Subject: A walking humanoid for our laboratory

Dear design office,

We are a university robotics group studying how the whole body takes part in walking. We need a life-size humanoid robot that walks on two legs and handles things as it goes. We need one; no series is planned.

It should stand between 1.45 and 1.85 m tall and reach at least 0.6 m from shoulder to fingertips. Our control software is planned for 35 driven axes, from the legs to the eyes. It walks straight ahead on a level floor, in steps of 0.15 m, each taking 1.5 s or less, for ten minutes at a stretch, with 2 kg shared between its hands. One hand must hold a full 350 ml drinks can, 66 mm across and 122 mm high. The robot must see in stereo what it handles. We also want to study soft and stiff hips, so our program must be able to change their stiffness during a walk.

The laboratory is dry and reaches 30 °C. The outlet gives 200 V single phase at 20 A. Only one cable may trail from the robot. An overhead hoist follows it and will hold it whenever the power is off, so it may weigh 120 kg at most.

We need an emergency stop to ISO 13850 on the robot and another at the operator's desk. Either must cut the power to the motors, and releasing it must not restart anything.

We have €250,000 for bought parts and workshop time. Students will take the robot apart often, so worn parts and electronics must be easy to reach.

Kind regards,
The walking group

---

**Sharing out 35 axes**

I start with what the robot must hold up. At the 120 kg limit there is little to spare, so I aim for 107 kg, or 109 kg with the payload: 1,070 N on one foot at every step.

The main choice is where sideways balance comes from. Roll axes at hips and ankles are the obvious way, but they add four drives, two of them at the feet, where they must be swung. The walk is straight and level, so I let the legs only pitch and give the trunk pitch, roll and yaw. That makes 6 axes in the legs, 3 in the trunk, 14 in the arms, 6 in the hands, 2 in the neck and 4 in the eyes: 35. The price is that the robot can't turn by stepping.

This works only if the body has little way to go sideways. The legs stand 180 mm apart and each foot is 172 mm wide, so its inner edge is 90 − 86 = 4 mm from the midline. I estimate 42 kg above the roll axis, centred 380 mm up. Leaning it 20° moves the whole robot's centre by 130 × 42/107 = 51 mm, which is 47 mm inside the standing foot's edge, for about 54 N m. At the full 25° forward pitch, with the arms hanging, the same mass asks 66 N m. The pitch and roll drives are each rated at 87. Both arms held level in front with 2 kg bring the pitch to about 66 + 32 + 4 = 102 N m. The 87 is the gear's rating, but it bears 140 on average, and the motor holds 0.95 × 160 × 0.7 = 106 without pause. That leaves only 4%, on estimates, so the motor's heating has to be measured before this pose is held for long.

**Knees, ankles and feet**

Thigh and shank are 300 mm each. The robot walks with its knees bent about 38°, because a straight leg has no length left to adjust with. The knee then stands 98 mm ahead of the load: 1,070 × 0.098 = 105 N m on one leg. It carries that for about half the time, so the effective value is 105/√2 = 74 N m. A 400 W servo with a 100:1 strain wave gear gives 1.27 × 100 × 0.7 = 89 N m. Standing on one bent leg for long would overheat it and the leg could give way, so your control software must let neither knee carry more than half the weight for more than 1.5 s, and then have the other foot take at least half the weight for as long. At worst that makes √((105² + 52.5²)/2) = 83 N m. That is only 7% under the 89, on estimates, so the knee's heating has to be measured on a bench first, for this and for any longer stand.

The ankle has a 300 W servo and gives 66 N m, with 157 at peak. With all the weight over the toe pads it needs 1,070 × 0.128 = 137 N m, so that is for moments only.

The motors sit on the joint axes and point outward. Between the two legs' inner cheeks there is only 88 mm, and one ankle motor stands out 112 mm beyond its cheek. The inner side gets an encoder 36 mm long instead.

Each joint is a lug between two cheeks. When the load stands on the foot's outer edge, the bearings, 48.5 mm apart, turn it into 2.7 kN on the larger one, which is rated at 6.1. The eight M4 screws of the ankle's output hold by friction. At about 5.8 kN each on a 15 mm radius and a friction of 0.15 they would carry 104 N m, less than the ankle's peak. Diamond-coated shims raise the friction to 0.5 and the grip to 350 N m.

A rigid foot on a load cell would read the floor well, but it costs more and lands hard. I split the foot into a sole and an upper plate, with four rubber cushions and four travel sensors between them. The cushions must not let the robot topple. With the pads in series I estimate 2,900 N m/rad, against roughly 1,050 N × 0.9 m = 950. Posts stop the rock at about 1°.

**Hips that change their stiffness**

A geared motor on the hip is always stiff. One with a spring in series is always equally soft. Two motors pulling against each other through ordinary springs don't help either, since preload leaves a linear spring's rate unchanged. So each hip has two winches, and each pulls its ropes out of line over a sprung bell crank. As the pull rises the ropes straighten and stiffen, so winding both winches stiffens the hip. It costs two extra motors.

One winch stands in a tower on the pelvis, the other between the thigh plates. A 300 W servo through 80:1 on a 32 mm rope radius pulls 0.95 × 80 × 0.7/0.032 = 1,660 N. At the shortest arm, 70 mm, that is 116 N m; less the other side's preload I rate it at 100. Holding an estimated 74 kg with its centre 100 mm off the hip takes 73. Four 2 mm ropes of 2.8 kN each carry 11.2 kN, five times the 2,200 N limit, and run in 40 mm grooves, 20 rope diameters. Ropes wear, so each keeper comes out with one screw and the ropes change with the plates in place.

**The waist and the arms**

Trunk pitch runs between two uprights, with roll in a box inside them. The pitch drive's 229 N m peak tries to tip the roll shaft. A 20 mm sleeve sets its bearings 74.5 mm apart, for 3.1 kN each before the trunk's weight; without it they would be 54.5 mm apart and see 4.2.

Upper arm, forearm and hand are 258, 247 and 195.5 mm. With 1 kg at the knuckles and the forearm level, the elbow holds 9.81 × 0.357 = 3.5 N m of its 7.8, which leaves 4.3 for forearm and hand. The shoulder holds 6.0 for the load and an estimated 10 for the arm, of 22. Index finger, the other three fingers and thumb have a servo each; the thumb's bent tip hooks past the middle of the can. Two cameras sit 74 mm apart in eyes that yaw and pitch separately.

**One cable**

With the amplifiers on the floor, the fifteen AC motors alone would need 30 leads. So amplifiers and computer ride along, and one tether brings mains, Ethernet and two stop loops. Twelve amplifiers stand in two racks beside the trunk's core, three on its back. A fan moving 15 l/s takes 150 W from each rack at about 9 K. Each rack's outer side is a door, so every plug can be reached.

Either stop button drops a self-holding relay and two contactors in series; only the start button sets it again. The desk's is a bought button in a yellow box at the tether's far end, with one contact in each stop loop. There are no holding brakes, which would add weight at every joint. The AC amplifiers short their motors' windings and the robot sinks slowly into the hoist. Plain 24 V amplifiers would leave the arm motors free, and a loaded forearm could drop on someone. So the arms' amplifiers have a relay that falls with their supply and shorts the windings too; how fast a loaded forearm then sinks is to be measured. The robot hangs from an eye bolt on each shoulder. Short slings that met at one hook would press on the head, so a bought spreader bar for 120 kg comes with the robot, with 512 mm between its hooks and 400 mm slings that keep it above the head. The hoist holds them too, so bar and slings may weigh 120 − 109 = 11 kg. Half the weight, 525 N, acting 204 mm from the shoulder tube's inner flange gives 39 MPa.

**Making one robot**

The budget and the single robot rule out castings and their patterns. Most structural pieces are milled from 7075-T6 plate or turned from bar and tube, so I draw them as flat outlines with bores from the two faces; edge holes are drilled in jigs. Deflection matters more than strength: the knee's 267 N m peak puts only 31 MPa in the 58/50 mm shank tube. The gears' output shafts are steel, with hub and journal turned in one chucking to keep them true. Bent covers are 5052 sheet, since 7075-T6 cracks when bent. Cable saddles are sintered nylon. Most pieces turn over to serve either side. Nine drives share the 300 W servo, and eight of those share one gear size.

Each waist upright has two dowels 102 mm apart. The rear one passes a slot, so a small pitch error can't stop it going in. Other dowel pairs stand in round holes, and a few will need a hand reamer. I accept that for one robot.

In a knee or ankle, the lug goes onto the output shaft and the gear's cup is bolted on. The far cheek is then pressed on against an anvil through the open cup, so no force passes the thin bearing's balls. Only then does the motor go in. Legs, waist, arms and head are built on the bench. Leads run in outside looms with slack at the joints; they are easy to replace, but can snag. That could tear a 200 V lead or trip the robot, so safe looms are still missed. Elastic straps must hold the slack against the limbs; where they are anchored and how far they stretch has to be worked out over each joint's full range.

**Check against the brief**

- Height: met, 1.67 m over the lead on the head. Reach: met, 0.70 m.
- 35 driven axes: met.
- Mass: not shown yet. An estimated 109 kg with the payload leaves 11 kg of the 120 for spreader bar and slings; the parts' weights have to be added up before release, and the whole weighed.
- Steps of 0.15 m within 1.5 s: the joint ranges allow them, and I plan 1.28 s; to be tested.
- Ten minutes' walking: to be tested, the knees first.
- 2 kg in the hands: the shoulder holds it at rest, with 16 of its 22 N m. The elbow does only if forearm and hand ask no more than 4.3 N m, which has to be worked out from their parts; to be tested walking.
- Can: the hand closes round it; grip to be tested.
- Stereo sight: two cameras turn toward the hands; judging depth is to be tested.
- Hip stiffness: changes by program; its range is to be tested.
- 30 °C room: to be tested.
- 200 V, 20 A: the AC motors' ratings add up to 3.9 kW of the 4 kVA, with electronics on top, so they can't all run at full load. The walk's highest draw has to be calculated, and the amplifiers' current limits set to keep the total within 20 A; then to be tested.
- One cable: met.
- Emergency stops: the robot's button and the desk's each cut motor power, and no release restarts it. The assessment to ISO 13850 is still to be done.
- Access: met for ropes and amplifier plugs; missed for the belts of shoulder pitch and upper arm yaw, for which the arm must come off, and for the rack amplifiers themselves, whose screws lie inside the core behind the chest and back panels. The amplifiers need mounts that unscrew through the rack's door; the room for it has to be worked out, since the outer four in each rack also stand 10.5 mm behind the rim of the door's opening. For the belts I see no cheap cure: may the arm come off for them?
- €250,000: not costed. Plate and turned parts, shared drives, reversible pieces and the simple foot sensors serve it.

**Open points**

Not yet in the model that follows:

- Holding up its release: the loom straps and the sum of the parts' weights.
- To settle before racks and arms are made: the amplifier mounts and the belts.

design.py (build123d, millimetres) builds the pieces and their assembly, and ends with product, the parts list, where each made piece names the folder of its shop programs. Its other words: bodies: what moves as one, the first standing still; joins: how the copies of a body hold; joints: a tree, each at 0 in the pose drawn; stops: copies that meet at the end of a range; loops: pins that close a linkage; couples: gears, screws, belts and cables; springs: their two ends; cables: drawn only; order: each copy with the way it comes from, and how far; show: about six seconds of the product at work; yearly: how many are made in a year; spec: the ratings, loads, sizes and flows of such a product; drives: what moves each axis; tools: tool points with their payload; balances: it walks, flies, swims or balances. Part 1 of 7:

FILE: design.py
"""Sizes and places are those of the robot standing straight: x to its left, -y forward, z up."""

import functools
import math
from collections import namedtuple
from contextlib import contextmanager

from build123d import *


# ---------------------------------------------------------------- axes
ANKLE_Z, KNEE_Z, HIP_Z, WAIST_Z, SHOULDER_Z, TOP_Z = 133, 433, 733, 873, 1405, 1662
LEG_X, ARM_X = 90, 358.5
UPPER_ARM, FOREARM, HAND = 258, 247, 195.5
ELBOW_Z = SHOULDER_Z - UPPER_ARM
WRIST_Z = ELBOW_Z - FOREARM
NECK_Y, NECK_Z = 58, 1467
EYE_X, EYE_Y, EYE_Z = 37, -50, 1568

HIP_POSE, LEFT_ANKLE_POSE = (26, 17), 7
LEG_REACH = math.cos(math.radians(HIP_POSE[0])) + math.cos(math.radians(LEFT_ANKLE_POSE))
ANKLE_POSE = (LEFT_ANKLE_POSE, math.degrees(math.acos(LEG_REACH - math.cos(math.radians(HIP_POSE[1])))))
KNEE_POSE = tuple(hip + ankle for hip, ankle in zip(HIP_POSE, ANKLE_POSE))
CROUCH = (HIP_Z - KNEE_Z) * (2 - LEG_REACH)
TRUNK_PITCH_POSE, TRUNK_ROLL_POSE, TRUNK_YAW_POSE, NECK_POSE = 6.5, 1, 19, 2
SHOULDER_PITCH_POSE, SHOULDER_ROLL_POSE, ARM_YAW_POSE, ELBOW_POSE = (-34, -20), (7, 19), (-8, 8), (111, 109)
FOREARM_POSE, WRIST_PITCH_POSE, WRIST_ROLL_POSE = (0, 0), (0, 0), (0, 0)
FINGER_POSE, LEFT_THUMB_POSE = (55, 40), 20

# ---------------------------------------------------------------- fasteners and fits
# Socket cap screws, ISO 4762: pitch, clearance hole, head, counterbore, hexagon key
Thread = namedtuple("Thread", "pitch hole head cbore key")
THREAD = {2: Thread(0.4, 2.4, 3.8, 4.3, 1.5), 2.5: Thread(0.45, 2.9, 4.5, 5, 2), 3: Thread(0.5, 3.4, 5.5, 6, 2.5),
          4: Thread(0.7, 4.5, 7, 7.5, 3), 5: Thread(0.8, 5.5, 8.5, 9, 4), 6: Thread(1, 6.6, 10, 10.5, 5), 8: Thread(1.25, 9, 13, 14, 6),
          12: Thread(1, 13.5, 18, 20, 10)}  # the last is the fine thread of the motors' plugs
LENGTHS = (3, 4, 5, 6, 8, 10, 12, 14, 16, 18, 20, 22, 25, 30, 35, 40, 45, 50, 55, 60, 65)
LEAD = 0.5  # lead-in chamfer on seats, spigots and shaft ends
CLOSE, SLIP, RUN, TIGHT = 0.02, 0.03, 0.05, 0.012  # off a shaft that is pushed in by hand, off a spigot, off a running pin; on a pressed journal
OVERRUN, SLOT_PLAY, OVERSIZE = 2, 0.2, 0.03  # degrees from the end of an axis's range to its stop; a stop pin's room in its slot; what a hardened stop pin has over its reamed hole
# Screws are of class 12.9, and every thread takes medium thread locker.
# Sealed ball bearings of ISO 15. The two of an axis locate each other; the light press fits of outer rings and of the small sizes stand at nominal size
Bearing = namedtuple("Bearing", "bore outer width")
BEARING = {"6810": Bearing(50, 65, 7), "6204": Bearing(20, 47, 14), "6004": Bearing(20, 42, 12), "6904": Bearing(20, 37, 9), "6001": Bearing(12, 28, 8),
           "6801": Bearing(12, 21, 5), "688": Bearing(8, 16, 5), "684": Bearing(4, 9, 4)}

# ---------------------------------------------------------------- large drives, inside
# Strain wave cup sets: ring outside, ring width, bolt circle, its screws, cup depth, pitch circle, boss, boss bore, boss height,
# boss bolt circle, hub, hub above the ring, input bore, key; then the motor flange's outside and how deep the ring sits in its seat
CupSet = namedtuple("CupSet", "od width pcd screw cup pitch boss bore thick boss_pcd hub proud shaft key flange sunk")
SET_25 = CupSet(85, 10, 75, 4, 21.8, 63.5, 40, 20, 5.2, 30, 25, 5.2, 11, 4, 96, 4)
SET_32 = CupSet(110, 14, 100, 5, 23.8, 81.3, 52, 26, 6.8, 40, 31, 6.2, 14, 5, 116, 2)
RING_SCREWS, BOSS_SCREWS = 12, 8
HUB_LENGTH, HUB_COLLAR, HUB_SPIGOT = 10.2, 54, 3  # output shaft, from the flexspline to the lug
SHIM_T, SHIM_D = 0.1, 49  # a friction shim on each face of that hub: eight M4 then hold 350 N m, eight M5 750
SHAFT_D, LUG_BORE, ENCODER_BORE = 20, 21, 6  # seat of the far bearing; a lug's bore, which passes over that seat and slides onto its own step; hub of an encoder
TAIL_D = ENCODER_BORE - CLOSE  # the end of a shaft, on which that hub slides and is locked
CLAMP_RING_T, FLANGE_T, O_RING_CORD, O_RING_ROOM = 2, 12, 1.5, 1.2
CUP_ROOM, OUTER_RING_STOP, INNER_RING_STOP = 2.5, 61, 26
# AC servos, round and face-mounted inside the gear's bolt circle: diameter, length, length of the metal frame, pilot, bolt circle, its screws, shaft collar, its length, shaft, its length, key
Servo = namedtuple("Servo", "d length frame pilot pcd screw collar collar_length shaft shaft_length key")
SERVO_300 = Servo(60, 94, 46, 34, 48, 4, 15, FLANGE_T - SET_25.proud, SET_25.shaft, 14.7, SET_25.key)
SERVO_400 = Servo(60, 112, 52, 34, 48, 4, 17, FLANGE_T - SET_32.proud, SET_32.shaft, 19.7, SET_32.key)
SERVO_100 = Servo(44, 95, 70, 25, 34, 3, 10, 3, 8, 22, 0)
SOCKET_W, SOCKET_L, SOCKET_H, PLUG_PITCH, PLUG_THREAD, MOTOR_PLUG_D, MOTOR_PLUG_L = 18, 35, 2, 18, 12, 16, 26  # a motor's two sockets: power and encoder
# Housed strain wave units: outside, flange, length from the flange's back, pilot, bolt circle, screws, output, its bolt circle, screws, count
Unit = namedtuple("Unit", "od flange length pilot pcd screw output out_pcd out_screw out_count")
YAW_UNIT = Unit(93, 16, 42.5, 72, 82, 5, 48, 32, 6, 8)
ARM_UNIT = Unit(79, 14, 42, 63, 71, 4, 40, 27, 5, 6)
UNIT_PILOT, UNIT_SCREWS = 3, 8
ENCODER_D, ENCODER_L, ENCODER_FLANGE, ENCODER_PCD, ENCODER_GRIP = 38, 36, 58, 50, 14
ENCODER_GAP, ENCODER_COLLAR, COUPLING_T, COUPLING_W = 7, 16, 0.4, 9  # the hub's collar and the legs of a spring coupling lie under the case

# ---------------------------------------------------------------- foot
FOOT_W, FOOT_L, TOE_Y, FOOT_CORNER = 172, 230, -148, 8
FOOT_TOP, FOOT_T, SOLE_Z, SOLE_T = 58, 8.5, 20, 10
# Pads and cushions are of 70 Shore A. A cushion gives 210 N/mm and stands squeezed by 0.5; with the pads, the foot gives 2900 N m/rad in roll
PAD_W, PAD_L, CUSHION_D, CUSHION_H = 26, 40, 26, 20
FOOT_SENSORS = [(u, y) for u in (-71, 71) for y in (-130, 66)]
FOOT_CUSHIONS = [(u, y) for u in (-72, 72) for y in (-110, 46)]
FOOT_POSTS, HEEL_POST, FOOT_JUNCTION = [(u, -40) for u in (-72, 72)], (0, 66), (-38, 68)
SENSOR_D, SENSOR_H, SENSOR_BORE, SENSOR_EARS, CORE_D = 20, 22, 11, 15, 4
GUIDE_Y, GUIDE_D, BUSH_D, BUSH_L, BUSH_FLANGE, BUSH_LIP = -98, 12, 18, 8, 26, 6  # the sole's guide, inside
BALL_BORE, BALL_D, BALL_OUTER, BALL_W = 8, 13, 16, 8
SLIDER_W, SLIDER_L, SLIDER_LIP, SLIDER_H = 24, 26, 5, 5  # carries the guide's ball joint in the sole
FOOT_LIFT, FOOT_SLIP, POST_GAP, HEEL_PLAY = 4, 2, 1.5, 1  # travel of the sole: up; either way; down at a post; sideways at the heel
POST_D, POST_HOLE, POST_BASE, END_WASHER_D = 8, 13, 18, 18
FOOT_ROCK = math.degrees(POST_GAP / (FOOT_POSTS[-1][0] + END_WASHER_D / 2))  # until a post's washer meets the foot plate
FOOT_TWIST = math.degrees(HEEL_PLAY / (HEEL_POST[1] - GUIDE_Y))  # until the heel post meets its slot, long before a core meets its coil

# ---------------------------------------------------------------- ankle, shank, knee (u: outward from the leg's middle)
CHEEK_U, OUTER_CHEEK_U, INNER_CHEEK_U = 46, 10, -29
ANKLE_R, ANKLE_UP, KNEE_R, KNEE_UP, CAP_T, FACE_T = 56, 60, 58, 64, 8, 4
CAP_SCREWS, CAP_DOWELS = ([(u, way * y) for u in (-38, 38) for way in (-1, 1)] for y in (47, 33))
FACE_U, WINDOW_W = 38, 48
KNEE_WINDOWS, ANKLE_WINDOWS = [(10, 58), (-38, -10)], [(16, 56)]
KNEE_FACE_SCREWS, ANKLE_FACE_SCREWS = (38, -48), (36, 8)
LUG_R, LUG_DROP, LUG_FLANGE_T = 28, 64, 11
LUG_SCREWS, LUG_DOWELS = [(u, y) for u in (-19, 0) for y in (-18, 18)], [(-22, 0), (3, 0)]
SHANK_D, SHANK_BORE, SHANK_FLANGE, SHANK_FLANGE_T, SHANK_PCD, SHANK_SPIGOT = 58, 50, 90, 8, 76, 2
SHANK_L = KNEE_Z - LUG_DROP - LUG_FLANGE_T - (ANKLE_Z + ANKLE_UP + CAP_T)
THIGH_FOOT_L, THIGH_FOOT_H, THIGH_FOOT_SCREWS, THIGH_FOOT_DOWELS = 96, 22, (-36, 0, 36), (-18, 18)

# ---------------------------------------------------------------- thigh and antagonistic hip
FORK_U, PLATE_T = 22, 10  # inner faces and thickness of thigh, tower and gimbal plates
THIGH_HALF, THIGH_TOP_R, THIGH_DRUM_Z, THIGH_TURN = 52, 42, 581, 37
FRONT_LOBE, REAR_LOBE, LOBE_R = (-96, -40), (84, -38), 12  # (y, z) from the hip
THIGH_SPACERS = [(-40, -92)]
THIGH_FACE_Z, THIGH_FACE_H, THIGH_FACE_T, THIGH_FACE_SCREWS = 545, 88, 2, (7, 80)  # the cover before the drum
SPACER_D = 12
HIP_LUG_R, HIP_NECK, HIP_CAP_D, HIP_CAP_T, HIP_CAP_SPIGOT, HIP_CAP_PCD = 26, 19, 76, 12, 50, 66
HIP_HEAD, HIP_HEAD_T = 25, 3  # of the hip's shaft
HIP_LUG_SCREWS, HIP_LUG_DOWELS = [(u, y) for u in (-13, 13) for y in (-17, 17)], [(-13, 0), (13, 0)]
DRUM_D, DRUM_RIM, DRUM_SIDE, DRUM_RIM_AT, DRUM_RIM_T = 62, 70, -19, 8, 5  # between the plates; the ropes are laid in through the gap at its side
# Each winch pulls on four ropes, so far apart on the drum, on the sheaves and at their eyes: 11.2 kN, five times the peak pull
WIRE_D, WIRES, WIRE_LAY, WIRE_PITCH, WIRE_EYES = 2, 4, 2.1, 2.8, 4.5
WIRE_PLUG, WIRE_PLUG_L, WIRE_PLUG_R, WIRE_PLUG_Z, WIRE_SHOULDER, WIRE_SLOT, WIRE_BEND = 10, 24, 18.5, -13, 10, 4.2, 18  # swaged on the ropes and slid into the drum
HIP_LEVER = 90  # arm of the ropes about the hip; over the range the flexor's runs from 76 to 104, the extensor's from 70 to 109
DRUM_RATIO, DRUM_PHASE = 2 * HIP_LEVER / (DRUM_D + WIRE_D), {"flexor": -30, "extensor": 160}  # how the drums stand with the hip straight
# Nonlinear spring, from the drum's axis: a sprung bell crank holds the ropes out of line between drum and guide sheave, so they stiffen as they straighten,
# alike at every angle of the hip. The crank stands as it does under preload. Up to the peak pull of 2200 N the flexor pays out 17 mm and the extensor 8 mm;
# the flexor's crank meets its stop at 2350 N, with 690 MPa in the spring
CRANK_PIVOT, CRANK_SHEAVE, CRANK_R, CRANK_W, CRANK_TOP, CRANK_UNDER, CRANK_FORK, CRANK_SWING = (-6, -99), (22, -64), 10, 32, -70, -80, (-4, -87), (-15, 19)
TOWER_GUIDE = (34, -120)
SPRING_X, SPRING_D, SPRING_WIRE, SPRING_COILS, SPRING_FREE = -44, 36, 4.5, 5, 62  # its ends are closed and ground
SPRING_GUIDE_H, SPRING_GUIDE_TIP, SPRING_GUIDE_PIN = 18.3, 12, 8  # a cone in each end of the spring; their tips meet at the end of the swing
SEAT_TOP, SEAT_T, SEAT_SCREWS = -131, 9, 11
SPRING_FITTED = CRANK_UNDER - SEAT_TOP
PIVOT_D, PIVOT_END, PIVOT_BUSH = 12, 10, 13
PIVOT_PLAY = 0.4  # end play of the crank between its bushes' flanges
SHEAVE_D, SHEAVE_GROOVE, SHEAVE_W, SHEAVE_BORE = 45, 20 * WIRE_D, 16, 10
CRANK_FORK_W = SHEAVE_W + 0.2  # the sheave slides in between the cheeks
# Keepers hold a slack rope on its drum and in its grooves. Each comes out with one screw, so the ropes are changed with plates and bearings in place.
# Where they stand is in degrees
KEEPER_D, KEEPER_L, KEEPER_GAP, CRANK_KEEPER_AT, KEEPER_ACCESS = 6, 29, 0.5, -20, 9
KEEPERS_AT = {"flexor": ((30, 120, 210), 170), "extensor": ((120, 210, 300), -10)}  # round the drum; at the guide
ANCHOR_Y, ANCHOR_Z, ANCHOR_U, ANCHOR_L, ANCHOR_T, ANCHOR_SCREWS = 82, 808, 15, 40, 10, (-13, 13)

# ---------------------------------------------------------------- pelvis and waist
PELVIS_X, PELVIS_FRONT, PELVIS_BACK, PELVIS_Z, PELVIS_T = 187, -188, 150, 780, 10
PELVIS_TOP = PELVIS_Z + PELVIS_T
PELVIS_WINDOWS = [(-42, 42, -170, -70), (-45, 45, 62, 125)]  # x from, to, y from, to
PELVIS_SIDE_WINDOWS = [(79, 101, -112, -62), (80, 100, 66, 112), (134, 170, -168, -76), (116, 170, -36, 36)]
TOWER_Y, TOWER_Z, TOWER_R, TOWER_TOE, TOWER_SCREWS, TOWER_DOWELS = -117, 930, 51, 64, (-44, 0, 45), (-14, 20)
UPRIGHT_X, UPRIGHT_HALF, UPRIGHT_TOP, UPRIGHT_SCREWS, UPRIGHT_DOWELS, GUSSET_Y = 80, 59, 50, (-38, 38), (-51, 51), 54
# An upright's front dowel locates it in a reamed hole; its rear one only clocks it, in a slot of the pelvis plate that points at the first
UPRIGHT_DOWEL_D, DOWEL_FLOAT = 5, 0.5  # the rear dowel's room to either end of its slot
GUSSET_L, GUSSET_H, GUSSET_T = 90, 105, 8
GIMBAL_X, GIMBAL_R, GIMBAL_HALF, GIMBAL_SCREW_Z, GIMBAL_DOWEL_Z, GIMBAL_REGISTER = 62, 50, 32, 22, 12, 2  # box between the uprights
TRUNK_PITCH_RANGE, TRUNK_ROLL_RANGE = (-15, 25), (-25, 25)
# A hardened pin in a buffer, in a curved slot, stops the pitch; the gimbal's sides stop the roll
WAIST_STOP_D, WAIST_STOP_L, WAIST_STOP_SUNK, WAIST_STOP_R, WAIST_STOP_EAR, WAIST_BUFFER, WAIST_BUFFER_BORE = 12, 28, 16, 58, 13, 20, 11.5
WAIST_HOME = (-16, 34)  # (y, z) from the pitch axis: a home switch sees the edge of the gimbal's side pass
ROLL_CAP_D, ROLL_CAP_FLANGE, ROLL_CAP_T, ROLL_CAP_PCD, ROLL_SLEEVE_L = 56, 78, 8, 67, 20  # sets the rear roll bearing 74.5 from the front one
KEEL_W, KEEL_H, KEEL_T, KEEL_SCREWS = 84, 58, 20, 22
COLUMN_LUG_H, COLUMN_LUG_HALF, COLUMN_SCREWS, COLUMN_DOWELS = 72, 42, [(x, y) for x in (-33, 33) for y in (-12, 12)], [(-33, 0), (33, 0)]
COLUMN_D, COLUMN_BORE, COLUMN_FLANGE, COLUMN_FLANGE_T, COLUMN_TOP = 50, 40, 84, 8, 1079

# ---------------------------------------------------------------- computer box, inside
BOX_W, BOX_H, BOX_D, BOX_Z, SHEET, LID_LIP = 356, 370, 155, 837, 2, 16
BOX_BRACKET_X, BOX_BRACKET_L, BOX_BRACKET_H = 150, 62, 145
BACKPLANE_W, BACKPLANE_H, BACKPLANE_AT, CARD_PITCH, CARD_L, CARD_H = 180, 160, (-40, 55), 20.32, 170, 105  # slots at the ISA pitch
SLOTS = ("Processor card", *["Converter card"] * 3, *["Counter card"] * 3, "Input card")
CARD_GUIDE_W, CARD_GUIDE_T, CARD_GUIDE_H, CARD_GROOVE, CARD_PLAY = 170, 12, 80, 3, 0.25  # a slotted guide holds each end of the cards
BOARD_W, BOARD_H, BOARD_T, BOARD_AT, STANDOFF = 110, 70, 1.6, (114, 140), 8
BOARD_HOLES = [(x, y) for x in (-50, 50) for y in (-30, 30)]
BOARD_TERMINALS = {title: (x, -28) for title, x in (("supply", 33), ("coil", 17), ("stop", 4), ("second stop", -9), ("start", -22), ("watchdog", -35))}
BOARD_TERMINALS |= {"remote stop": (-48, 14), "second remote stop": (-48, 1)}
SUPPLY_AT, CONTACTORS_AT, FILTER_AT = (50, -118), [(100, -14), (100, 42)], (-140, -118)
LID_PLAY, LID_SCREW_Z, LID_SCREWS, FAN_AT, FAN_W, STOP_AT, START_AT, STOP_HOLE = 0.3, 144, (-150, 0, 150), (60, -90), 80, (-120, 130), (-120, 80), 22
LID_EARTH_AT, CARD_PADS, CARD_PAD_W = (-60, -110), 52, 20  # a pad to each side of the slots' middle
# Circular connectors: panel hole, flange, thread, from the middle to a screw, plug, its length. Mains and signals share only the tether's, in inserts of their own
Shell = namedtuple("Shell", "hole flange thread ears plug length")
SMALL_SHELL, LARGE_SHELL, SOCKET_IN, SOCKET_OUT = Shell(22, 28, 18, 19, 30, 34), Shell(38, 46, 34, 27, 42, 44), 14, 8
TRUNK_SOCKET_AT, SIGNAL_SOCKET_AT, TETHER_AT, LEG_SOCKET_AT = (148, 235), (98, 235), (180, 975), (250, 925)  # (x, y) on top; (y, z) on the side walls
TETHER_D, ELBOW_OUT, ELBOW_DROP = 26, 28, 50  # the tether runs up the box's left side into an elbow plug
CLAMP_T, CLAMP_HALF, CLAMP_CAP, CLAMP_SQUEEZE, CLAMP_BOLTS, CLAMP_SCREWS = 16, 26, 19, 0.5, 19, [(168, 138), (176, 120)]  # holds it to the pelvis
# Electrical units: width, length, height
LEAD_JUNCTION, LOGIC_SUPPLY, CONTACTOR, MAINS_FILTER = (18, 28, 12), (200, 98, 42), (78, 45, 90), (60, 110, 50)
DISTRIBUTOR, SIGNAL_PLUG, RACK_PLUG, TERMINAL_BOX = (148, 76, 64), (15, 70, 18), (15, 40, 24), (122, 120, 80)

# ---------------------------------------------------------------- looms
# A leg's leads are joined in a terminal box before the computer box, and run unbroken from there to their plugs. Its glands: wall, across, height, size
TERMINAL_BOX_AT, TERMINAL_BOX_FEET, TERMINAL_BOX_SCREWS = (79, 902), 5, (53, 52)
Gland = namedtuple("Gland", "d length")
GLAND_M32, GLAND_M16 = Gland(36, 26), Gland(19, 16)
GLANDS = {"loom": ("+y", 40, 27, GLAND_M32), "signals": ("+y", 0, 27, GLAND_M32), "power": ("+y", -40, 27, GLAND_M32),
          "flexor spring": ("+y", 42, 60, GLAND_M16), "flexor signal": ("+y", 14, 60, GLAND_M16), "flexor": ("+y", -14, 60, GLAND_M16), "home": ("+y", -42, 60, GLAND_M16),
          "hip": ("-y", 30, 30, GLAND_M16), "extensor spring": ("-y", -30, 30, GLAND_M16)}
# On thigh, shank, arm and head a loom's sleeve ends under a saddle, and its leads fan out from where they lie in it
THIGH_LOOM, SHANK_LOOM, ARM_LOOM, SADDLE_L, SADDLE_WALL, SADDLE_EAR, SADDLE_SQUEEZE = 22, 14, 20, 14, 4, 9, 0.5
THIGH_LEADS = {"shank": (0, -4), "extensor": (3.6, 6.3), "knee": (-3.6, 6.3), "extensor signal": (8.1, 2.2), "knee signal": (-8.1, 2.2), "knee encoder": (8.8, -2.3)}
SHANK_LEADS = {"ankle": (-3, 1), "ankle signal": (1.5, 4.2), "foot": (3.6, -2.2), "ankle encoder": (-1, -4.4)}
ARM_LEADS = {"arm yaw": (-4, 0), "hand": (6, 0), "elbow": (2.3, -6.5), "wrist pitch": (3.8, 6.3), "wrist roll": (-1.4, 7.5), "forearm yaw": (6.6, -5)}
HEAD_LEADS = {"neck yaw": (0, 0), "camera": (3.2, -3.6), "eye yaw": (5.2, -1.2), "eye pitch": (3, 1.3), "eye yaw encoder": (4.6, 3), "eye pitch encoder": (1.6, 4.6)}  # mirrored for the right eye
LOOM_BRACKET_U, LOOM_BRACKET_Y, LOOM_BRACKET_T, LOOM_BRACKET_SCREWS = 88, -61, 10, 16  # holds the thigh's saddle out before the motors

# ---------------------------------------------------------------- trunk
CORE_X, CORE_T, CORE_BASE_T, CORE_FOOT, RACK_LAP = 50, 8, 10, 56, 12  # the frame between the racks
RACK_X, RACK_FRONT, RACK_BACK, RACK_Z, RACK_TOP = 210, -100, 85, 1113, 1370
DECK_TOP, DECK_T = 1330, 14  # carries the yaw drive
DECK_SCREWS = [(x, y) for x in (-46, 46) for y in (-84, -52, 66)]
HOME_D, HOME_L, HOME_GAP, TRUNK_HOME = 6.5, 55, 1, (34, -39)  # home switch; that in the deck sees a corner of the hub pass
PANEL_T, PANEL_X, PANEL_Z, PANEL_SCREW_Z = 3, 160, 1125, (1140, 1300)
DOOR_W, DOOR_H, DOOR_LAP, DOOR_SCREW_IN = 165, 237, 15, 7  # the rack's outer side; with it off, a hand reaches every plug
AMP_W, AMP_H, AMP_D = 52, 94, 130  # AC amplifiers on the back
# Those in the racks stand 12 apart in the draught of a fan, with 56 free above them and 51 before their plugs
RACK_AMP_W, RACK_AMP_H, RACK_AMP_D, RACK_AMP_SCREW, RACK_PLUGS, RACK_PLUG_IN = 44, 76, 105, 31, 11, 5
RACK_AMPS = [(y, z) for y in (-63.5, -7.5, 48.5) for z in (1188, 1274)]
RACK_FAN_W, RACK_FAN_X, RACK_FAN_SCREWS = 120, 115, 52.5
BACK_AMPS = [(x, 1222) for x in (-105, 0, 105)]
TAB_W, TAB_TOP, PANEL_TOP, CAMERA_UNIT_H, CAMERA_UNIT_D = 100, 1435, 1357, 80, 55
DC_AMP_W, DC_AMP_H, DC_AMP_D, DC_AMPS = 98, 98, 42, [(109, 1205), (109, 1305)]
SLIM_W, SLIM_H, SLIM_D, SLIM_Z, SLIM_MODULES = 80, 224, 66, 1240, 6  # the head's amplifier, under the tie
TIE_W, INSERT_D, INSERT_L = 104, 5.6, 8
KNOT_TOP_W, KNOT_TOP_D, KNOT_H, KNOT_WALL, KNOT_SCREWS = 66, 50, 76, 2.5, (20, 56)
SIDE_BOX_W, SIDE_BOX_H, SIDE_BOX_D, SIDE_BOX_AT = 120, 155, 36, (-12, 1278)
HUB_X, HUB_Y, HUB_POCKET, HUB_FLOOR = 45, 33, 46, 10
HUB_Z = DECK_TOP + YAW_UNIT.length

# ---------------------------------------------------------------- arm (v: outward from the arm's middle)
BEAM_D, BEAM_BORE, BEAM_FLANGE, BEAM_FLANGE_T, BEAM_PCD, BEAM_END = 34, 25, 62, 7, 50, 245
CASE_T, CASE_FLOOR, CASE_MOTOR_R, PITCH_MOTOR_Y = 30, 7, 28, 63
CASE_SCREWS, BEAM_PILOT = [(42, -22), (42, 22), (-46, 0)], 30
BEAM_SCREWS = (60, 120, 240, 300)  # degrees round the tube's outer end, clear of the belt
CASE_SEAT, CASE_SEAT_HALF, EYE_BOLT_X = 36, 12, 256  # flat for an eye bolt on each shoulder, beside the head and over the centre of mass
DISC_R, DISC_T, KEY_HOLE = 62, 8, 5
DISC_X = BEAM_END + CASE_T
SHOULDER_HOME_X, SHOULDER_HOME_R, SHOULDER_HOME_AT = 318, 54, 65  # its tip sees the roll reducer's flange pass as the arm comes forward
BRACKET_X = DISC_X + DISC_T + ARM_UNIT.length
BRACKET_T, BRACKET_HALF, ROLL_SEAT_Y, ROLL_PLATE_T = 10, 28, -46, 12
YOKE_HALF, YOKE_T, YOKE_DROP, YOKE_BACK = 30, 10, 44, 26
YOKE_UNDER = SHOULDER_Z - YOKE_DROP - YOKE_T
SHOULDER_ROLL_RANGE, ARM_YAW_RANGE, ELBOW_RANGE = (-5, 100), (-30, 80), (0, 125)
# Stops: an ear of the shoulder bracket meets the yoke's floor, a hardened pin in that floor the yaw motor's plate, and two pins in the idle stub the ends of a slot
ROLL_EAR_X, ROLL_EAR_R, YAW_STOP_D, YAW_STOP_R, YAW_STOP_L, ELBOW_STOP_D, ELBOW_STOP_R, ELBOW_SLOT_DEEP = -29, 3, 8, 43, 50, 4, 16.5, 4.5
ROLL_OUTPUT_Y = ROLL_SEAT_Y - ARM_UNIT.length
SPINDLE_D, SPINDLE_FLANGE, SPINDLE_FLANGE_T, SPINDLE_PCD = 12, 40, 5, 30  # the upper arm turns about it
YAW_PLATE_TOP, YAW_PLATE_T, YAW_PLATE_R, YAW_HOUSING_D, YAW_HOUSING_L, YAW_HOUSING_PCD, YAW_MOTOR_TURN = 1317, 6, 29, 44, 32, 36, -20
ARM_TOP = YAW_PLATE_TOP - YAW_PLATE_T - YAW_HOUSING_L
ARM_V, ARM_PLATE_T, ARM_HALF, ARM_BLOCK_T, ARM_COVER_Z, ARM_COVER_T = 26, 6, 23, 10, ARM_TOP - 72, 2
REAR_COVER_Z, ARM_COVER_SCREWS = ELBOW_Z + 77, (ELBOW_Z + 82, ELBOW_Z + 118)  # the rear cover ends 20 clear of the forearm servo's swing, for its lead
ELBOW_BLOCK_V, ELBOW_BLOCK_UP, ELBOW_BLOCK_DOWN, STUB_FLANGE = 20, 22, 42, 47
STUB_SCREWS = [(y, z) for y in (-17, 17) for z in (-8, 8)]
FOREARM_D, FOREARM_END, ROD_D, ROD_WALL, ROD_GRIP = 26, 1020, 16, 3, 16
WRIST_PAD_Z, WRIST_PAD_T, WRIST_HALF, WRIST_LEG_V, WRIST_LEG_T, CROSS_FRONT, CROSS_LEG_T, ROLL_MOTOR_TILT = 28, 16, 12, -29, 6, -24, 7, 25
WRIST_CHEEK_V, CROSS_BACK, CROSS_OUTER_HALF, CROSS_SCREW_Z = 26, 14, 7, 8  # each wrist axis has a second bearing opposite its servo
ROD_PIN, ROD_PIN_AT, ROD_SCREW_AT = 3, 5, 12  # from each end of the rod: a cross pin carries, a set screw takes up the play
# Toothed pulleys: pitch, teeth, depth of the pitch line, groove depth, flange, bore, hub, set screw, width for the belt
Pulley = namedtuple("Pulley", "pitch teeth line groove flange bore hub screw belt")
PULLEY_5M = Pulley(5, 32, 0.57, 2.1, 55, 12, 24, 5, 15)
PULLEY_3M = Pulley(3, 20, 0.38, 1.3, 23, 8, 16, 4, 9)
PULLEY_2M = Pulley(2, 20, 0.25, 0.75, 16, 4, 12, 3, 6)
PULLEY_HUB_L, PULLEY_FLANGE_T = 7.5, 1
YAW_CENTRES, ELBOW_CENTRES, EYE_CENTRES = 60, 100, 100  # the eyes' small belts run at fixed centres
TAKE_UP, HEAD_ROOM = 1, 3.5  # an arm motor slides either way to tension its belt; gap under the pulley, for its screws
# Geared DC servos: gearhead, its length, motor, length over all, pilot, bolt circle, screws, shaft, its length
Geared = namedtuple("Geared", "head head_length motor length pilot pcd screw shaft shaft_length")
ARM_SERVO = Geared(40, 36, 35, 116, 22, 32, 3, 12, 35)
NECK_SERVO = Geared(32, 26, 30, 64, 16, 24, 3, 8, 22)
FINGER_SERVO = Geared(16, 30, 15, 62, 0, 11, 2, 4, 17)
EYE_SERVO = Geared(22, 16, 22, 84, 8, 15, 2, 4, 52)
TWIST_D, TWIST_L, TWIST_FLANGE_T, TWIST_OUTPUT, TWIST_OUTPUT_T, TWIST_PCD = 32, 102, 4, 40, 6, 33  # servo with an output flange
TWIST_SCREWS = [(x, y) for x in (-16, 16) for y in (-19, 19)]
WRIST_BOX, WRIST_MOTOR_D, WRIST_MOTOR_L, WRIST_SHAFT, WRIST_PILOT, WRIST_PCD = 24, 20, 96, 8, 11, 18

# ---------------------------------------------------------------- hand
PHALANX, TIP, FINGER_W, FINGER_R, FINGER_PIN = 42, 43.5, 12, 6, 4
KNUCKLE_Z = WRIST_Z - (HAND - PHALANX - TIP)
PALM_HALF, PALM_T, PALM_WALL, PALM_NECK_T, PALM_NECK, PALM_SHOULDER = 39, 20, 5, 14, (CROSS_FRONT + CROSS_LEG_T + 1, CROSS_BACK - 1), 30
INDEX_Y, FINGER_YS, MIDDLE_LUG = -25, (-5, 10, 25), (-18, -12)
LINK_ARM, LINK_ANGLE, LINK_T, LINK_R, LINK_PIN = 7, 30, 2, 2.2, 2  # the link that curls the tip
GEAR_MODULE, GEAR_TEETH, GEAR_W, GEAR_HUB, GEAR_HUB_L = 0.5, 48, 4, 11, 6  # spur pair from servo to knuckle
GEAR_CENTRES = GEAR_MODULE * GEAR_TEETH
BACK_SERVO_AT, PALM_EAR = 37.5, 9.5  # the index's servo lies in the palm; that of the fingers on its back, so many degrees up from the knuckles, on an ear
THUMB_V, THUMB_Z, THUMB_L, THUMB_BRACKET_T, PAD_T = -20, 55, 50.5, 5, 3
THUMB_TIP, THUMB_BEND, THUMB_PADS, THUMB_BRACKET_Y = 28, 40, (33, 17.5), -12  # it faces the middle of the fingers, and its tip hooks past the middle of a can
PIN_HEAD, PIN_HEAD_T = 7, 1.5  # the head of a fingertip's pin
LINK_STUD_L, LINK_HEAD, LINK_HEAD_T = 8, 3.5, 1  # the stud that holds the link on the tip
CAN_D, CAN_H, CAN_V, PAD_SQUEEZE = 66, 122, -47, 0.4

# ---------------------------------------------------------------- neck and head
NECK_X, NECK_T, NECK_R, NECK_FOOT, NECK_BLOCK_H, NECK_RANGE = 20, 8, 17, (62, 83), 36, (-55, 15)
NECK_HOLLOW, NECK_HOLLOW_R, BUFFER_D, BUFFER_PIN = (-30, -20), 20, 10, 6  # the limp head comes to rest on a rubber buffer in the carrier's hollow
NECK_STOP = tuple((Vector(*NECK_HOLLOW) + Vector(0, NECK_HOLLOW_R - BUFFER_D / 2).rotate(Axis.Z, -10)).rotate(Axis.Z, NECK_RANGE[1] + OVERRUN))[:2]
HEAD_X, HEAD_FRONT, HEAD_BACK, HEAD_Z, HEAD_PLATE_T, HEAD_SIDE_T = 77, -80, 75, 1486, 6, 4
BROW_TOP, BROW_BACK, HEAD_DECK_TOP, HEAD_DECK_FRONT, HEAD_BAR_TOP = 1650, -12, 1604, 30, 1642
HEAD_WINDOWS = [(-66, -32, 1502, 1634), (-16, 56, 1500, 1590)]  # y from, to, z from, to
EYE_MOTOR_XS, EYE_RING_W, EYE_RING_H, EYE_RING_T, EYE_RING_WALL = (18, 55), 44, 66, 10, 5.8  # the eyes' drives, inside
EYE_MOTOR_Y = EYE_Y + math.sqrt(EYE_CENTRES ** 2 - (EYE_MOTOR_XS[1] - EYE_X) ** 2)
EYE_BALL, EYE_PIN, CAMERA_D, CAMERA_L, EYE_DRUM, EYE_DRUM_L, EYE_PULLEY_Z, HEAD_POST_D = 32, 4, 16, 42, 16, 7, 1612, 8
EYE_WIRE_D, FERRULE_D, EYE_DRUM_Z, EYE_GROOVE_Z = 1.2, 1.6, HEAD_DECK_TOP + 0.5, 1.5
EYE_WIRE_R, EYE_WIRE_X = (EYE_DRUM - 2 + EYE_WIRE_D) / 2, EYE_X + EYE_RING_W / 2 + 0.5 + EYE_GROOVE_Z
HOLDER_L, HOLDER_FOOT, HOLDER_H, HOLDER_LIP, HOLDER_OUT, HOLDER_SCREWS = 22, 5.6, 8, 3, 5, 8  # takes the sheaths of an eye's wires


# ================================================================ features that many pieces share
CUT = Mode.SUBTRACT
ALU, SHEET_ALU, STEEL, PIN_STEEL, BRASS = "aluminium 7075-T6", "aluminium 5052-H32", "alloy steel 42CrMo4", "stainless steel 303", "brass C360"


def polar(radius, angle):
    return radius * math.cos(math.radians(angle)), radius * math.sin(math.radians(angle))


def circle_of(pcd, count, start=90):
    return [polar(pcd / 2, start + 360 * k / count) for k in range(count)]


def pair(x=0, y=0):
    return [(-x, -y), (x, y)]


def four(x, y):
    return [(i * x, j * y) for i in (-1, 1) for j in (-1, 1)]


def corners(*points):
    """A face with straight sides; a corner is (x, y) or (x, y, radius)."""
    face = Face(Wire.make_polygon([(*p[:2], 0) for p in points]))
    for x, y, radius in (p for p in points if len(p) == 3):
        face = face.fillet_2d(radius, [min(face.vertices(), key=lambda v: math.hypot(v.X - x, v.Y - y))])
    return face


def oblong(x0, x1, y0, y1, radius=0):
    return corners(*[(x, y, radius) if radius else (x, y) for x, y in ((x0, y0), (x1, y0), (x1, y1), (x0, y1))])


def round_about(*circles):
    """A face whose edge runs anticlockwise on the tangents of circles (x, y, radius); 0 is a corner, a negative radius a hollow."""
    runs, edges = [], []
    for (xa, ya, ra), (xb, yb, rb) in zip(circles, circles[1:] + circles[:1]):
        way = math.atan2(yb - ya, xb - xa) - math.asin((rb - ra) / math.hypot(xb - xa, yb - ya))
        out = Vector(math.sin(way), -math.cos(way))
        runs.append((Vector(xa, ya) + out * ra, Vector(xb, yb) + out * rb))
    for (_, _, radius), before, after in zip(circles, runs[-1:] + runs[:-1], runs):
        if radius:
            edges.append(Edge.make_tangent_arc(before[1], (before[1] - before[0]).normalized(), after[0]))
        edges.append(Edge.make_line(*after))
    return Face(Wire(edges))


def plate(face, z0, z1, mode=Mode.ADD, plane=Plane.XY):
    """Extrudes a face between two heights above a plane."""
    with BuildSketch(plane.offset(z0)) as outline:
        add(face)
    extrude(outline.sketch, amount=z1 - z0, dir=plane.z_dir, mode=mode)


def turned(*points, mode=Mode.ADD, place=Location()):
    """Revolves a profile of (diameter, height) about z; a third number chamfers that corner."""
    path = []
    for before, point, after in zip(points[-1:] + points[:-1], points, points[1:] + points[:1]):
        a, p, b = (Vector(q[0] / 2, 0, q[1]) for q in (before, point, after))
        path += [p + (q - p).normalized() * point[2] for q in (a, b)] if len(point) == 3 else [p]
    add(Solid.revolve(Face(Wire.make_polygon(path)), 360, Axis.Z).moved(place), mode=mode)


def boss(d, z0, z1, spot=(0, 0), mode=Mode.ADD, place=Location()):
    add(Solid.make_cylinder(d / 2, abs(z1 - z0), Plane((*spot, min(z0, z1)))).moved(place), mode=mode)


def hole(d, z0, z1, spot=(0, 0), place=Location()):
    boss(d, z0, z1, spot, CUT, place)


def seat(d, mouth, floor, spot=(0, 0), lead=LEAD, place=Location()):
    """A bored seat with a lead-in at its mouth."""
    turned((0, mouth), (d + 2 * lead, mouth), (d, mouth + math.copysign(lead, floor - mouth)), (d, floor), (0, floor), mode=CUT, place=place * Pos(*spot))


def motor_slots(m, spot, heading, z0, z1):
    """For the pilot and the four screws of a motor that slides along that heading."""
    with BuildSketch(Plane.XY.offset(z0)) as slots:
        with Locations(spot):
            SlotCenterToCenter(2 * TAKE_UP, m.pilot + 0.1, heading)
            with Locations(*circle_of(m.pcd, 4, 45)):
                SlotCenterToCenter(2 * TAKE_UP, THREAD[m.screw].hole, heading)
    extrude(slots.sketch, amount=z1 - z0, mode=CUT)


def stop_slot(pin, radius, first, last, z0, z1):
    """For a stop pin that swings about the origin between two angles."""
    with BuildSketch(Plane.XY.offset(z0)) as slot:
        SlotArc(Edge.make_circle(radius, start_angle=first - OVERRUN, end_angle=last + OVERRUN), pin + SLOT_PLAY)
    extrude(slot.sketch, amount=z1 - z0, mode=CUT)


def tray(w, h, sides, ends):
    """Sheet bent up from a base on z = 0, w by h outside: two sides (along y) and two ends (along x) of these heights, 0 for none."""
    bend = 2 * SHEET
    flat_x, flat_y = w / 2 - bend * bool(sides), h / 2 - bend * bool(ends)
    plate(oblong(-flat_x, flat_x, -flat_y, flat_y), 0, SHEET)
    for high, out, along, ways in ((sides, w / 2, flat_y, ("+y", "-y")), (ends, h / 2, flat_x, ("+x", "-x"))):
        for way in ways if high else ():
            leg = corners((out - bend, 0), (out, 0, bend), (out, high), (out - SHEET, high), (out - SHEET, SHEET, SHEET), (out - bend, SHEET))
            plate(leg, -along, along, plane=Plane(at(0, 0, 0, way)))


def at(x, y, z, face="+z", turn=0):
    """A place whose z points to that face; its y points up, or back if z is upright."""
    z_dir, x_dir = {"+x": ((1, 0, 0), (0, 1, 0)), "-x": ((-1, 0, 0), (0, -1, 0)), "+y": ((0, 1, 0), (-1, 0, 0)),
                    "-y": ((0, -1, 0), (1, 0, 0)), "+z": ((0, 0, 1), (1, 0, 0)), "-z": ((0, 0, -1), (-1, 0, 0))}[face]
    return Location(Plane((x, y, z), x_dir, z_dir)) * Rot(0, 0, turn)


def up(z):
    return Pos(0, 0, z)


OVER = Rot(0, 180, 0)  # the same place, turned over


def point_of(place, point=(0, 0, 0)):
    return (place * Pos(*point)).position


def way_of(place, way=(0, 0, 1)):
    return point_of(place, way) - point_of(place)


# ================================================================ the list of pieces; each gets the holes of the screws that the layout gives it
PIECES, MAKERS, SYMMETRY, HOLES = {}, {}, {}, {}
REAMED_OFF = 0.2  # what a reamer takes out of a dowel's hole
ScrewHole = namedtuple("ScrewHole", "kind size mouth way depth sink")


def screw_holes(part, name):
    """Clearance holes, counterbores, tapped holes and dowel holes. A blind hole runs right through where too little metal would be left under it."""
    cutters = []
    for kind, size, mouth, way, depth, sink in HOLES.get(name, {}).values():
        thread = THREAD[size]
        profile = [(size, 0), (size, depth)]
        if kind == "clear":
            profile = [(thread.cbore, 0), (thread.cbore, sink), (thread.hole, sink)] if sink else [(thread.hole, 0)]
            profile.append((thread.hole, depth))
        elif kind == "clinch":
            profile = [(CLINCH_HOLE, 0), (CLINCH_HOLE, depth)]
        elif kind in ("tapped", "reamed"):
            core, drilled = (size - thread.pitch, depth + 2 * thread.pitch) if kind == "tapped" else (size - REAMED_OFF, depth + 1)
            faces = [(p - mouth).dot(way) for p, _ in part.find_intersection_points(Axis(mouth, way))]
            metal = min((f for f in faces if f > 1), default=depth)
            blind = [(size, 0), (size, depth), (core, depth), (core, drilled), (0, drilled + 0.3 * core)]
            profile = blind if metal > blind[-1][1] + 1 else [(size, 0), (size, metal + 0.5)]
        outline = [(0, 0), *profile] + [(0, profile[-1][1])] * bool(profile[-1][0])
        cutter = Solid.revolve(Face(Wire.make_polygon([(d / 2, 0, z) for d, z in outline])), 360, Axis.Z)
        cutters.append(cutter.moved(Location(Plane(mouth, z_dir=way))))
    if cutters:
        add(cutters, mode=CUT)


def piece(name, entry, symmetry):
    """symmetry: the piece's own axis that it may be turned over on to serve the right limb; None if it has a right-hand twin."""
    def enter(features):
        @functools.cache
        @functools.wraps(features)
        def make():
            blank = features()
            with BuildPart() as finished:
                add(blank)
                if not name.startswith("Right "):
                    screw_holes(blank, name)
            return finished.part
        PIECES[name], MAKERS[name], SYMMETRY[name] = entry, make, symmetry
        return make
    return enter


def made(name, material=ALU, finish="aluminium", symmetry="x", **more):
    return piece(name, {"folder": name.lower().replace(" ", "_"), "material": material, "finish": finish, **more}, symmetry)


def bought(name, sold_as, material=None, finish=None, grams=None, symmetry="x", **more):
    entry = {"bought": sold_as, "material": material, "finish": finish, "grams": grams, **more}
    return piece(name, {key: value for key, value in entry.items() if value is not None}, symmetry)


def mirrored(left):
    with BuildPart() as right:
        add(left.mirror(Plane.YZ))
    return right.part


# ================================================================ standard parts
def cap_screw(size, length):
    thread = THREAD[size]
    with BuildPart() as screw:
        turned((0, -length), (size, -length, 0.12 * size), (size, 0), (thread.head, 0), (thread.head, size, 0.1 * size), (0, size))
        with BuildSketch(Plane.XY.offset(size)):
            RegularPolygon(thread.key / 2, 6, major_radius=False)
        extrude(amount=-0.55 * size, mode=CUT)
    return screw.part


def set_screw(size, length):
    with BuildPart() as screw:
        turned((0, -length), (size, -length, 0.12 * size), (size, 0), (0, 0))
        with BuildSketch():
            RegularPolygon(size / 4, 6, major_radius=False)
        extrude(amount=-0.4 * length, mode=CUT)
    return screw.part


def ring(inner, outer, z0, z1, edge=0):
    with BuildPart() as part:
        turned((inner, z0), (outer, z0, edge) if edge else (outer, z0), (outer, z1, edge) if edge else (outer, z1), (inner, z1))
    return part.part


def hexagon(across, z0, z1):
    with BuildSketch(Plane.XY.offset(z0)) as outline:
        RegularPolygon(across / 2, 6, major_radius=False)
    extrude(outline.sketch, amount=z1 - z0)


WASHER_T, CLINCH_HOLE, CLINCH_SHANK = 0.8, 4.2, 0.9
bought("Washer M4", "ISO7089 M4", finish="zinc steel")(functools.partial(ring, 4.3, 9, 0, WASHER_T))
bought("Toothed washer", "toothed lock washer DIN 6798 A 4.3", "spring steel", "zinc steel", 0.2)(functools.partial(ring, 4.3, 8, 0, WASHER_T))


LOCK_NUTS = {4: (7, 3.2, 5), 5: (8, 4.7, 6.2), 6: (10, 5.2, 7)}  # across flats, the hexagon's height, the whole height


def lock_nut(size):
    flats, body, high = LOCK_NUTS[size]
    with BuildPart() as nut:
        hexagon(flats, 0, body)
        turned((0, body), (flats - 0.4, body), (flats - 0.4, high, 0.5), (0, high))
        hole(size, 0, high)
    return nut.part


for size in LOCK_NUTS:
    bought(f"Lock nut M{size}", f"ISO10511 M{size}", finish="zinc steel")(functools.partial(lock_nut, size))


@bought("Clinch nut M3", "CLINCH M3", finish="zinc steel")
def make_clinch_nut_m3():
    with BuildPart() as nut:
        turned((3, -CLINCH_SHANK), (CLINCH_HOLE, -CLINCH_SHANK), (CLINCH_HOLE, 0), (6.3, 0), (6.3, 1.5), (3, 1.5))
    return nut.part


def bearing_ring(number, outer):
    """Sealed deep groove bearing; the outer ring carries balls and seals."""
    bore, outside, width = BEARING[number]
    land, rim = bore + 0.3 * (outside - bore), outside - 0.3 * (outside - bore)
    with BuildPart() as part:
        if outer:
            turned((land + 0.1, 0.4), (rim, 0.4), (rim, 0), (outside, 0, 0.3), (outside, width, 0.3), (rim, width), (rim, width - 0.4), (land + 0.1, width - 0.4))
        else:
            turned((bore, 0), (land, 0), (land, width), (bore, width))
    return part.part


THIN_BEARINGS = {"6810": ("50 x 65 x 7, radial, sealed, 6.1 kN", (21, 30)), "6904": ("20 x 37 x 9, radial, sealed, 3.7 kN", (13, 24))}
for number in BEARING:
    rating, weights = THIN_BEARINGS.get(number, (None, (None, None)))
    for side, grams in zip(("inner", "outer"), weights):
        bought(f"Bearing {number} {side} ring", f"thin section bearing {rating}" if rating else f"BEARING {number}", rating and "bearing steel", "ground steel",
               grams)(functools.partial(bearing_ring, number, side == "outer"))


def o_ring(gear):
    with BuildPart() as seal:
        Torus((o_ring_bore(gear) + O_RING_CORD) / 2, O_RING_CORD / 2)
    return seal.part


def o_ring_bore(gear):
    return math.ceil(gear.pitch + 1)


# ---------------------------------------------------------------- strain wave gears; their fine teeth are drawn as smooth faces
def circular_spline(gear):
    return ring(1.002 * gear.pitch, gear.od, 0, gear.width, LEAD)

def flexspline(gear):
    d, wall, low = 0.993 * gear.pitch, 0.8, -gear.cup
    with BuildPart() as cup:
        turned((gear.bore, low), (gear.boss, low), (gear.boss, low + 0.4), (d - wall, low + 0.4, 2.5), (d - wall, -1), (d, 0), (d, gear.width), (d - 3 * wall, gear.width),
               (d - 3 * wall, low + 0.4 + wall, 2), (gear.boss, low + 0.4 + wall), (gear.boss, low + gear.thick), (gear.bore, low + gear.thick))
    return cup.part


def wave_generator(gear):
    d, top = 0.993 * gear.pitch - 2.6, gear.width - 0.3
    with BuildPart() as plug:
        turned((gear.shaft, 0), (d, 0, LEAD), (d, top), (0.92 * d, top), (0.92 * d, top - 2), (0.8 * d, top - 2), (0.8 * d, top), (gear.hub, top),
               (gear.hub, gear.width + gear.proud), (gear.shaft, gear.width + gear.proud))
        plate(oblong(-gear.key / 2, gear.key / 2, 0, gear.shaft / 2 + 0.45 * gear.key), 0, gear.width + gear.proud, CUT)
    return plug.part


CUP_SETS = {"Gear 25": (SET_25, "25, 100 to 1, 67 N m", (210, 84, 126)), "Drum gear": (SET_25, "25, 80 to 1, 63 N m", (210, 84, 126)),
            "Waist gear": (SET_25, "25, high-torque series, 160 to 1, 87 N m", (210, 84, 126)), "Gear 32": (SET_32, "32, 100 to 1, 137 N m", (445, 178, 267))}
for title, (gear, rating, weights) in CUP_SETS.items():
    for shape, metal, grams in zip((circular_spline, flexspline, wave_generator), ("cast iron", "alloy steel", "bearing steel"), weights):
        bought(f"{title} {shape.__name__.replace('_', ' ')}", f"strain wave reducer, cup component set {rating}", metal, "bright steel", grams)(functools.partial(shape, gear))
for size, gear in (("25", SET_25), ("32", SET_32)):
    bought(f"O-ring {o_ring_bore(gear)}", f"ORING {o_ring_bore(gear)}x{O_RING_CORD}", "rubber NBR", "black rubber")(functools.partial(o_ring, gear))
    bought(f"Friction shim {size}", f"diamond-coated friction shim for a size {size} flexspline, {SHIM_T} thick, friction 0.5", "steel",
           "grey steel")(functools.partial(ring, max(gear.bore, LUG_BORE) + 0.2, min(gear.boss, SHIM_D), 0, SHIM_T))


def unit_housing(unit):
    """Circular spline and the outer ring of the crossed roller bearing; z = 0 is the back of the flange."""
    room, top = unit.pilot - 14, unit.length - 1
    with BuildPart() as housing:
        turned((26, -UNIT_PILOT), (unit.pilot - SLIP, -UNIT_PILOT, LEAD), (unit.pilot - SLIP, 0), (unit.od, 0, LEAD), (unit.od, unit.flange, LEAD), (unit.pilot, unit.flange),
               (unit.pilot, top, 1), (unit.output + 0.1, top), (unit.output + 0.1, top - 13), (room, top - 13), (room, 0), (26, 0))
    return housing.part


def unit_output(unit):
    """Flexspline cup on the output flange."""
    cup, floor = unit.pilot - 14.3, unit.length - 14.1
    with BuildPart() as output:
        turned((cup - 2, 1), (cup, 1), (cup, floor, 2), (unit.output, floor), (unit.output, unit.length, LEAD), (12, unit.length), (12, unit.length - 4), (0, unit.length - 4),
               (0, floor - 5), (unit.output - 6, floor - 5), (unit.output - 6, floor - 1), (cup - 2, floor - 1, 1.5))
    return output.part


def unit_input(unit, bore, key, shaft_length=0):
    """Wave generator, shut in its housing, with a bore for the motor or a shaft for a pulley."""
    top = unit.length - 19.2
    stub = [(0, -shaft_length), (bore, -shaft_length, 0.3), (bore, -UNIT_PILOT)] if shaft_length else [(0, -UNIT_PILOT)]
    with BuildPart() as plug:
        turned(*stub, (25.9, -UNIT_PILOT), (25.9, 0.1), (unit.pilot - 16.5, 0.1), (unit.pilot - 16.5, 9), (20, 9), (20, top), (0, top))
        if shaft_length:
            plate(oblong(-bore, bore, bore / 2 - 0.5, bore), -shaft_length, -UNIT_PILOT - 2, CUT)
        else:
            hole(bore, -UNIT_PILOT, top)
            if key:
                plate(oblong(-key / 2, key / 2, 0, bore / 2 + 0.45 * key), -UNIT_PILOT, top, CUT)
            else:
                plate(oblong(-bore / 2, bore / 2, bore / 2 - 0.5, bore), -UNIT_PILOT, 15)
    return plug.part


for title, unit, sold_as, weights, plug in (
        ("Yaw reducer", YAW_UNIT, "housed strain wave reducer 93 mm, 100 to 1, 47 N m, crossed roller output", (620, 260, 100), (SET_25.shaft, SET_25.key)),
        ("Pitch reducer", ARM_UNIT, "housed strain wave reducer 79 mm with input shaft, 100 to 1, 28 N m, crossed roller output", (430, 180, 70), (PULLEY_3M.bore, 0, 30)),
        ("Roll reducer", ARM_UNIT, "housed strain wave reducer 79 mm, 100 to 1, 28 N m, crossed roller output", (430, 180, 60), (SERVO_100.shaft, 0))):
    bought(f"{title} housing", sold_as, "alloy steel", "grey steel", weights[0])(functools.partial(unit_housing, unit))
    bought(f"{title} output", sold_as, "alloy steel", "bright steel", weights[1])(functools.partial(unit_output, unit))
    bought(f"{title} wave generator", sold_as, "bearing steel", "bright steel", weights[2])(functools.partial(unit_input, unit, *plug))


# ---------------------------------------------------------------- motors; z = 0 is the mounting face, the shaft points to -z
def servo_stator(m):
    gap = 0.5 * m.d
    with BuildPart() as stator:
        turned((m.collar + 0.1, -2.5), (m.pilot - SLIP, -2.5, LEAD), (m.pilot - SLIP, 0), (m.d, 0, LEAD), (m.d, m.frame - 8), (m.d - 2, m.frame - 8), (m.d - 2, m.frame - 5),
               (m.d, m.frame - 5), (m.d, m.frame), (m.collar + 0.1, m.frame), (m.collar + 0.1, m.frame - 6), (gap, m.frame - 6), (gap, 8), (m.collar + 0.1, 8))
        plate(oblong(-SOCKET_W / 2, SOCKET_W / 2, m.d / 2 - 6, m.d / 2 + SOCKET_H, 1.5), m.frame - 8 - SOCKET_L, m.frame - 8)
    return stator.part


def servo_rotor(m):
    """Magnet rotor with its shaft, key or flat, and the encoder's disc."""
    end, core = -m.collar_length - m.shaft_length, 0.5 * m.d - 1
    with BuildPart() as rotor:
        turned((0, end), (m.shaft, end, LEAD), (m.shaft, -m.collar_length), (m.collar, -m.collar_length), (m.collar, 8.1), (core, 8.1), (core, m.frame - 6.1), (m.collar, m.frame - 6.1),
               (m.collar, m.frame + 8), (0.6 * m.d, m.frame + 8), (0.6 * m.d, m.frame + 9), (0, m.frame + 9))
        if m.key:
            plate(oblong(-m.key / 2, m.key / 2, m.shaft / 2 - 1, m.shaft / 2 + 0.38 * m.key), end + 1, -m.collar_length - 1)
        else:
            plate(oblong(-m.shaft, m.shaft, m.shaft / 2 - 0.5, m.shaft), end, -m.collar_length - 1, CUT)
    return rotor.part


def servo_cap(m):
    with BuildPart() as cap:
        boss(m.d, m.frame, m.length)
        fillet(cap.edges().sort_by(Axis.Z)[-1], m.d / 6)
        hole(m.d - 6, m.frame, m.length - m.d / 6)
    return cap.part


for title, m, sold_as, weights in (("Servo 300 W", SERVO_300, "AC servo motor 200 V 300 W, 0.95 N m, 4500 rpm, with encoder", (1020, 260, 120)),
                                   ("Servo 400 W", SERVO_400, "AC servo motor 200 V 400 W, 1.27 N m, 4500 rpm, with encoder", (1250, 320, 130)),
                                   ("Servo 100 W", SERVO_100, "AC servo motor 200 V 100 W, 0.32 N m, 4500 rpm, with encoder", (370, 90, 40))):
    bought(f"{title} stator", sold_as, "aluminium", "aluminium", weights[0])(functools.partial(servo_stator, m))
    bought(f"{title} rotor", sold_as, "steel", "bright steel", weights[1])(functools.partial(servo_rotor, m))
    bought(f"{title} encoder cap", sold_as, "PBT-GF30", "#f2efe2 plastic", weights[2])(functools.partial(servo_cap, m))


def geared_case(m):
    with BuildPart() as case:
        turned((m.shaft + 0.1, 0), (m.head, 0, LEAD), (m.head, m.head_length), (m.motor, m.head_length), (m.motor, 0.8 * m.length), (0, 0.8 * m.length), (0, 8.1), (m.shaft + 0.1, 8.1))
        if m.pilot:
            turned((m.shaft + 0.1, -1.5), (m.pilot - SLIP, -1.5, 0.3), (m.pilot - SLIP, 0), (m.shaft + 0.1, 0))
    return case.part


def geared_cap(m):
    with BuildPart() as cap:
        turned((0, 0.8 * m.length), (m.motor, 0.8 * m.length), (m.motor, m.length, m.motor / 16), (0, m.length))
    return cap.part


def flatted_shaft(d, length, flat):
    with BuildPart() as shaft:
        turned((0, -length), (d, -length, 0.3), (d, 8), (0, 8))
        plate(oblong(-d, d, d / 2 - 0.5, d), -flat[1], -flat[0], CUT)
    return shaft.part


for title, m, sold_as, weights, colour in (
        ("Arm servo", ARM_SERVO, "geared DC servo 24 V 40 W, strain wave gearhead 100 to 1, 7.8 N m, 700 N across the shaft, with encoder", (480, 40, 30), "#f2efe2 plastic"),
        ("Neck servo", NECK_SERVO, "geared DC servo 24 V 12 W, strain wave gearhead 100 to 1, 3 N m, with encoder", (220, 11, 15), "black plastic"),
        ("Finger servo", FINGER_SERVO, "geared DC servo 24 V 2 W, planetary gearhead 400 to 1, 0.5 N m, with encoder", (42, 3, 4), "black plastic"),
        ("Eye servo", EYE_SERVO, "DC servo motor 24 V 11 W, 0.02 N m, with tachometer", (115, 6, 10), "black plastic")):
    bought(f"{title} case", sold_as, "steel", "black paint", weights[0])(functools.partial(geared_case, m))
    bought(f"{title} shaft", sold_as, "steel", "bright steel", weights[1])(functools.partial(flatted_shaft, m.shaft, m.shaft_length, (3, min(m.shaft_length, 35))))
    bought(f"{title} encoder", sold_as, "PBT-GF30", colour, weights[2])(functools.partial(geared_cap, m))

TWIST = "geared DC servo 24 V 15 W, strain wave gearhead 100 to 1, 3 N m, output flange on a crossed roller bearing, with encoder and a home sensor at the output"
WRIST = "right-angle geared DC servo 24 V 10 W, 400 to 1, 2.5 N m, with encoder"


@bought("Flange servo case", TWIST, "steel", "black paint", 290)
def make_flange_servo_case():
    """z = 0 is the flange's back; the output points to -z."""
    with BuildPart() as case:
        plate(oblong(-ELBOW_BLOCK_V, ELBOW_BLOCK_V, -ARM_HALF, ARM_HALF, 3), -TWIST_FLANGE_T, 0)
        turned((0, 0), (TWIST_D - SLIP, 0), (TWIST_D - SLIP, 20), (TWIST_D - 2, 21), (TWIST_D - 2, TWIST_L, 2), (0, TWIST_L))
        hole(22.1, -TWIST_FLANGE_T, 8.1)
    return case.part


@bought("Flange servo output", TWIST, "steel", "bright steel", 50)
def make_flange_servo_output():
    face = -TWIST_FLANGE_T - TWIST_OUTPUT_T
    with BuildPart() as output:
        turned((0, face), (TWIST_OUTPUT, face, LEAD), (TWIST_OUTPUT, -TWIST_FLANGE_T - 0.5), (22, -TWIST_FLANGE_T - 0.5), (22, 8), (0, 8))
        turned((0, face), (ROD_D - SLIP, face), (ROD_D - SLIP, face - 2, LEAD), (0, face - 2))
    return output.part


@bought("Wrist servo case", WRIST, "steel", "aluminium", 150)
def make_wrist_servo_case():
    half = WRIST_BOX / 2
    with BuildPart() as case:
        plate(oblong(-half, half, -half, half, 2), 0, WRIST_BOX)
        turned((0, 0), (WRIST_MOTOR_D, 0), (WRIST_MOTOR_D, WRIST_MOTOR_L, 1), (0, WRIST_MOTOR_L), place=at(0, half, half, "+y"))
        turned((0, -1.5), (WRIST_PILOT - SLIP, -1.5, 0.3), (WRIST_PILOT - SLIP, 0), (0, 0))
        hole(WRIST_SHAFT + 0.1, -2, 8.1)
    return case.part


bought("Wrist pitch shaft", WRIST, "steel", "bright steel", 9)(functools.partial(flatted_shaft, WRIST_SHAFT, 14, (3, 14)))
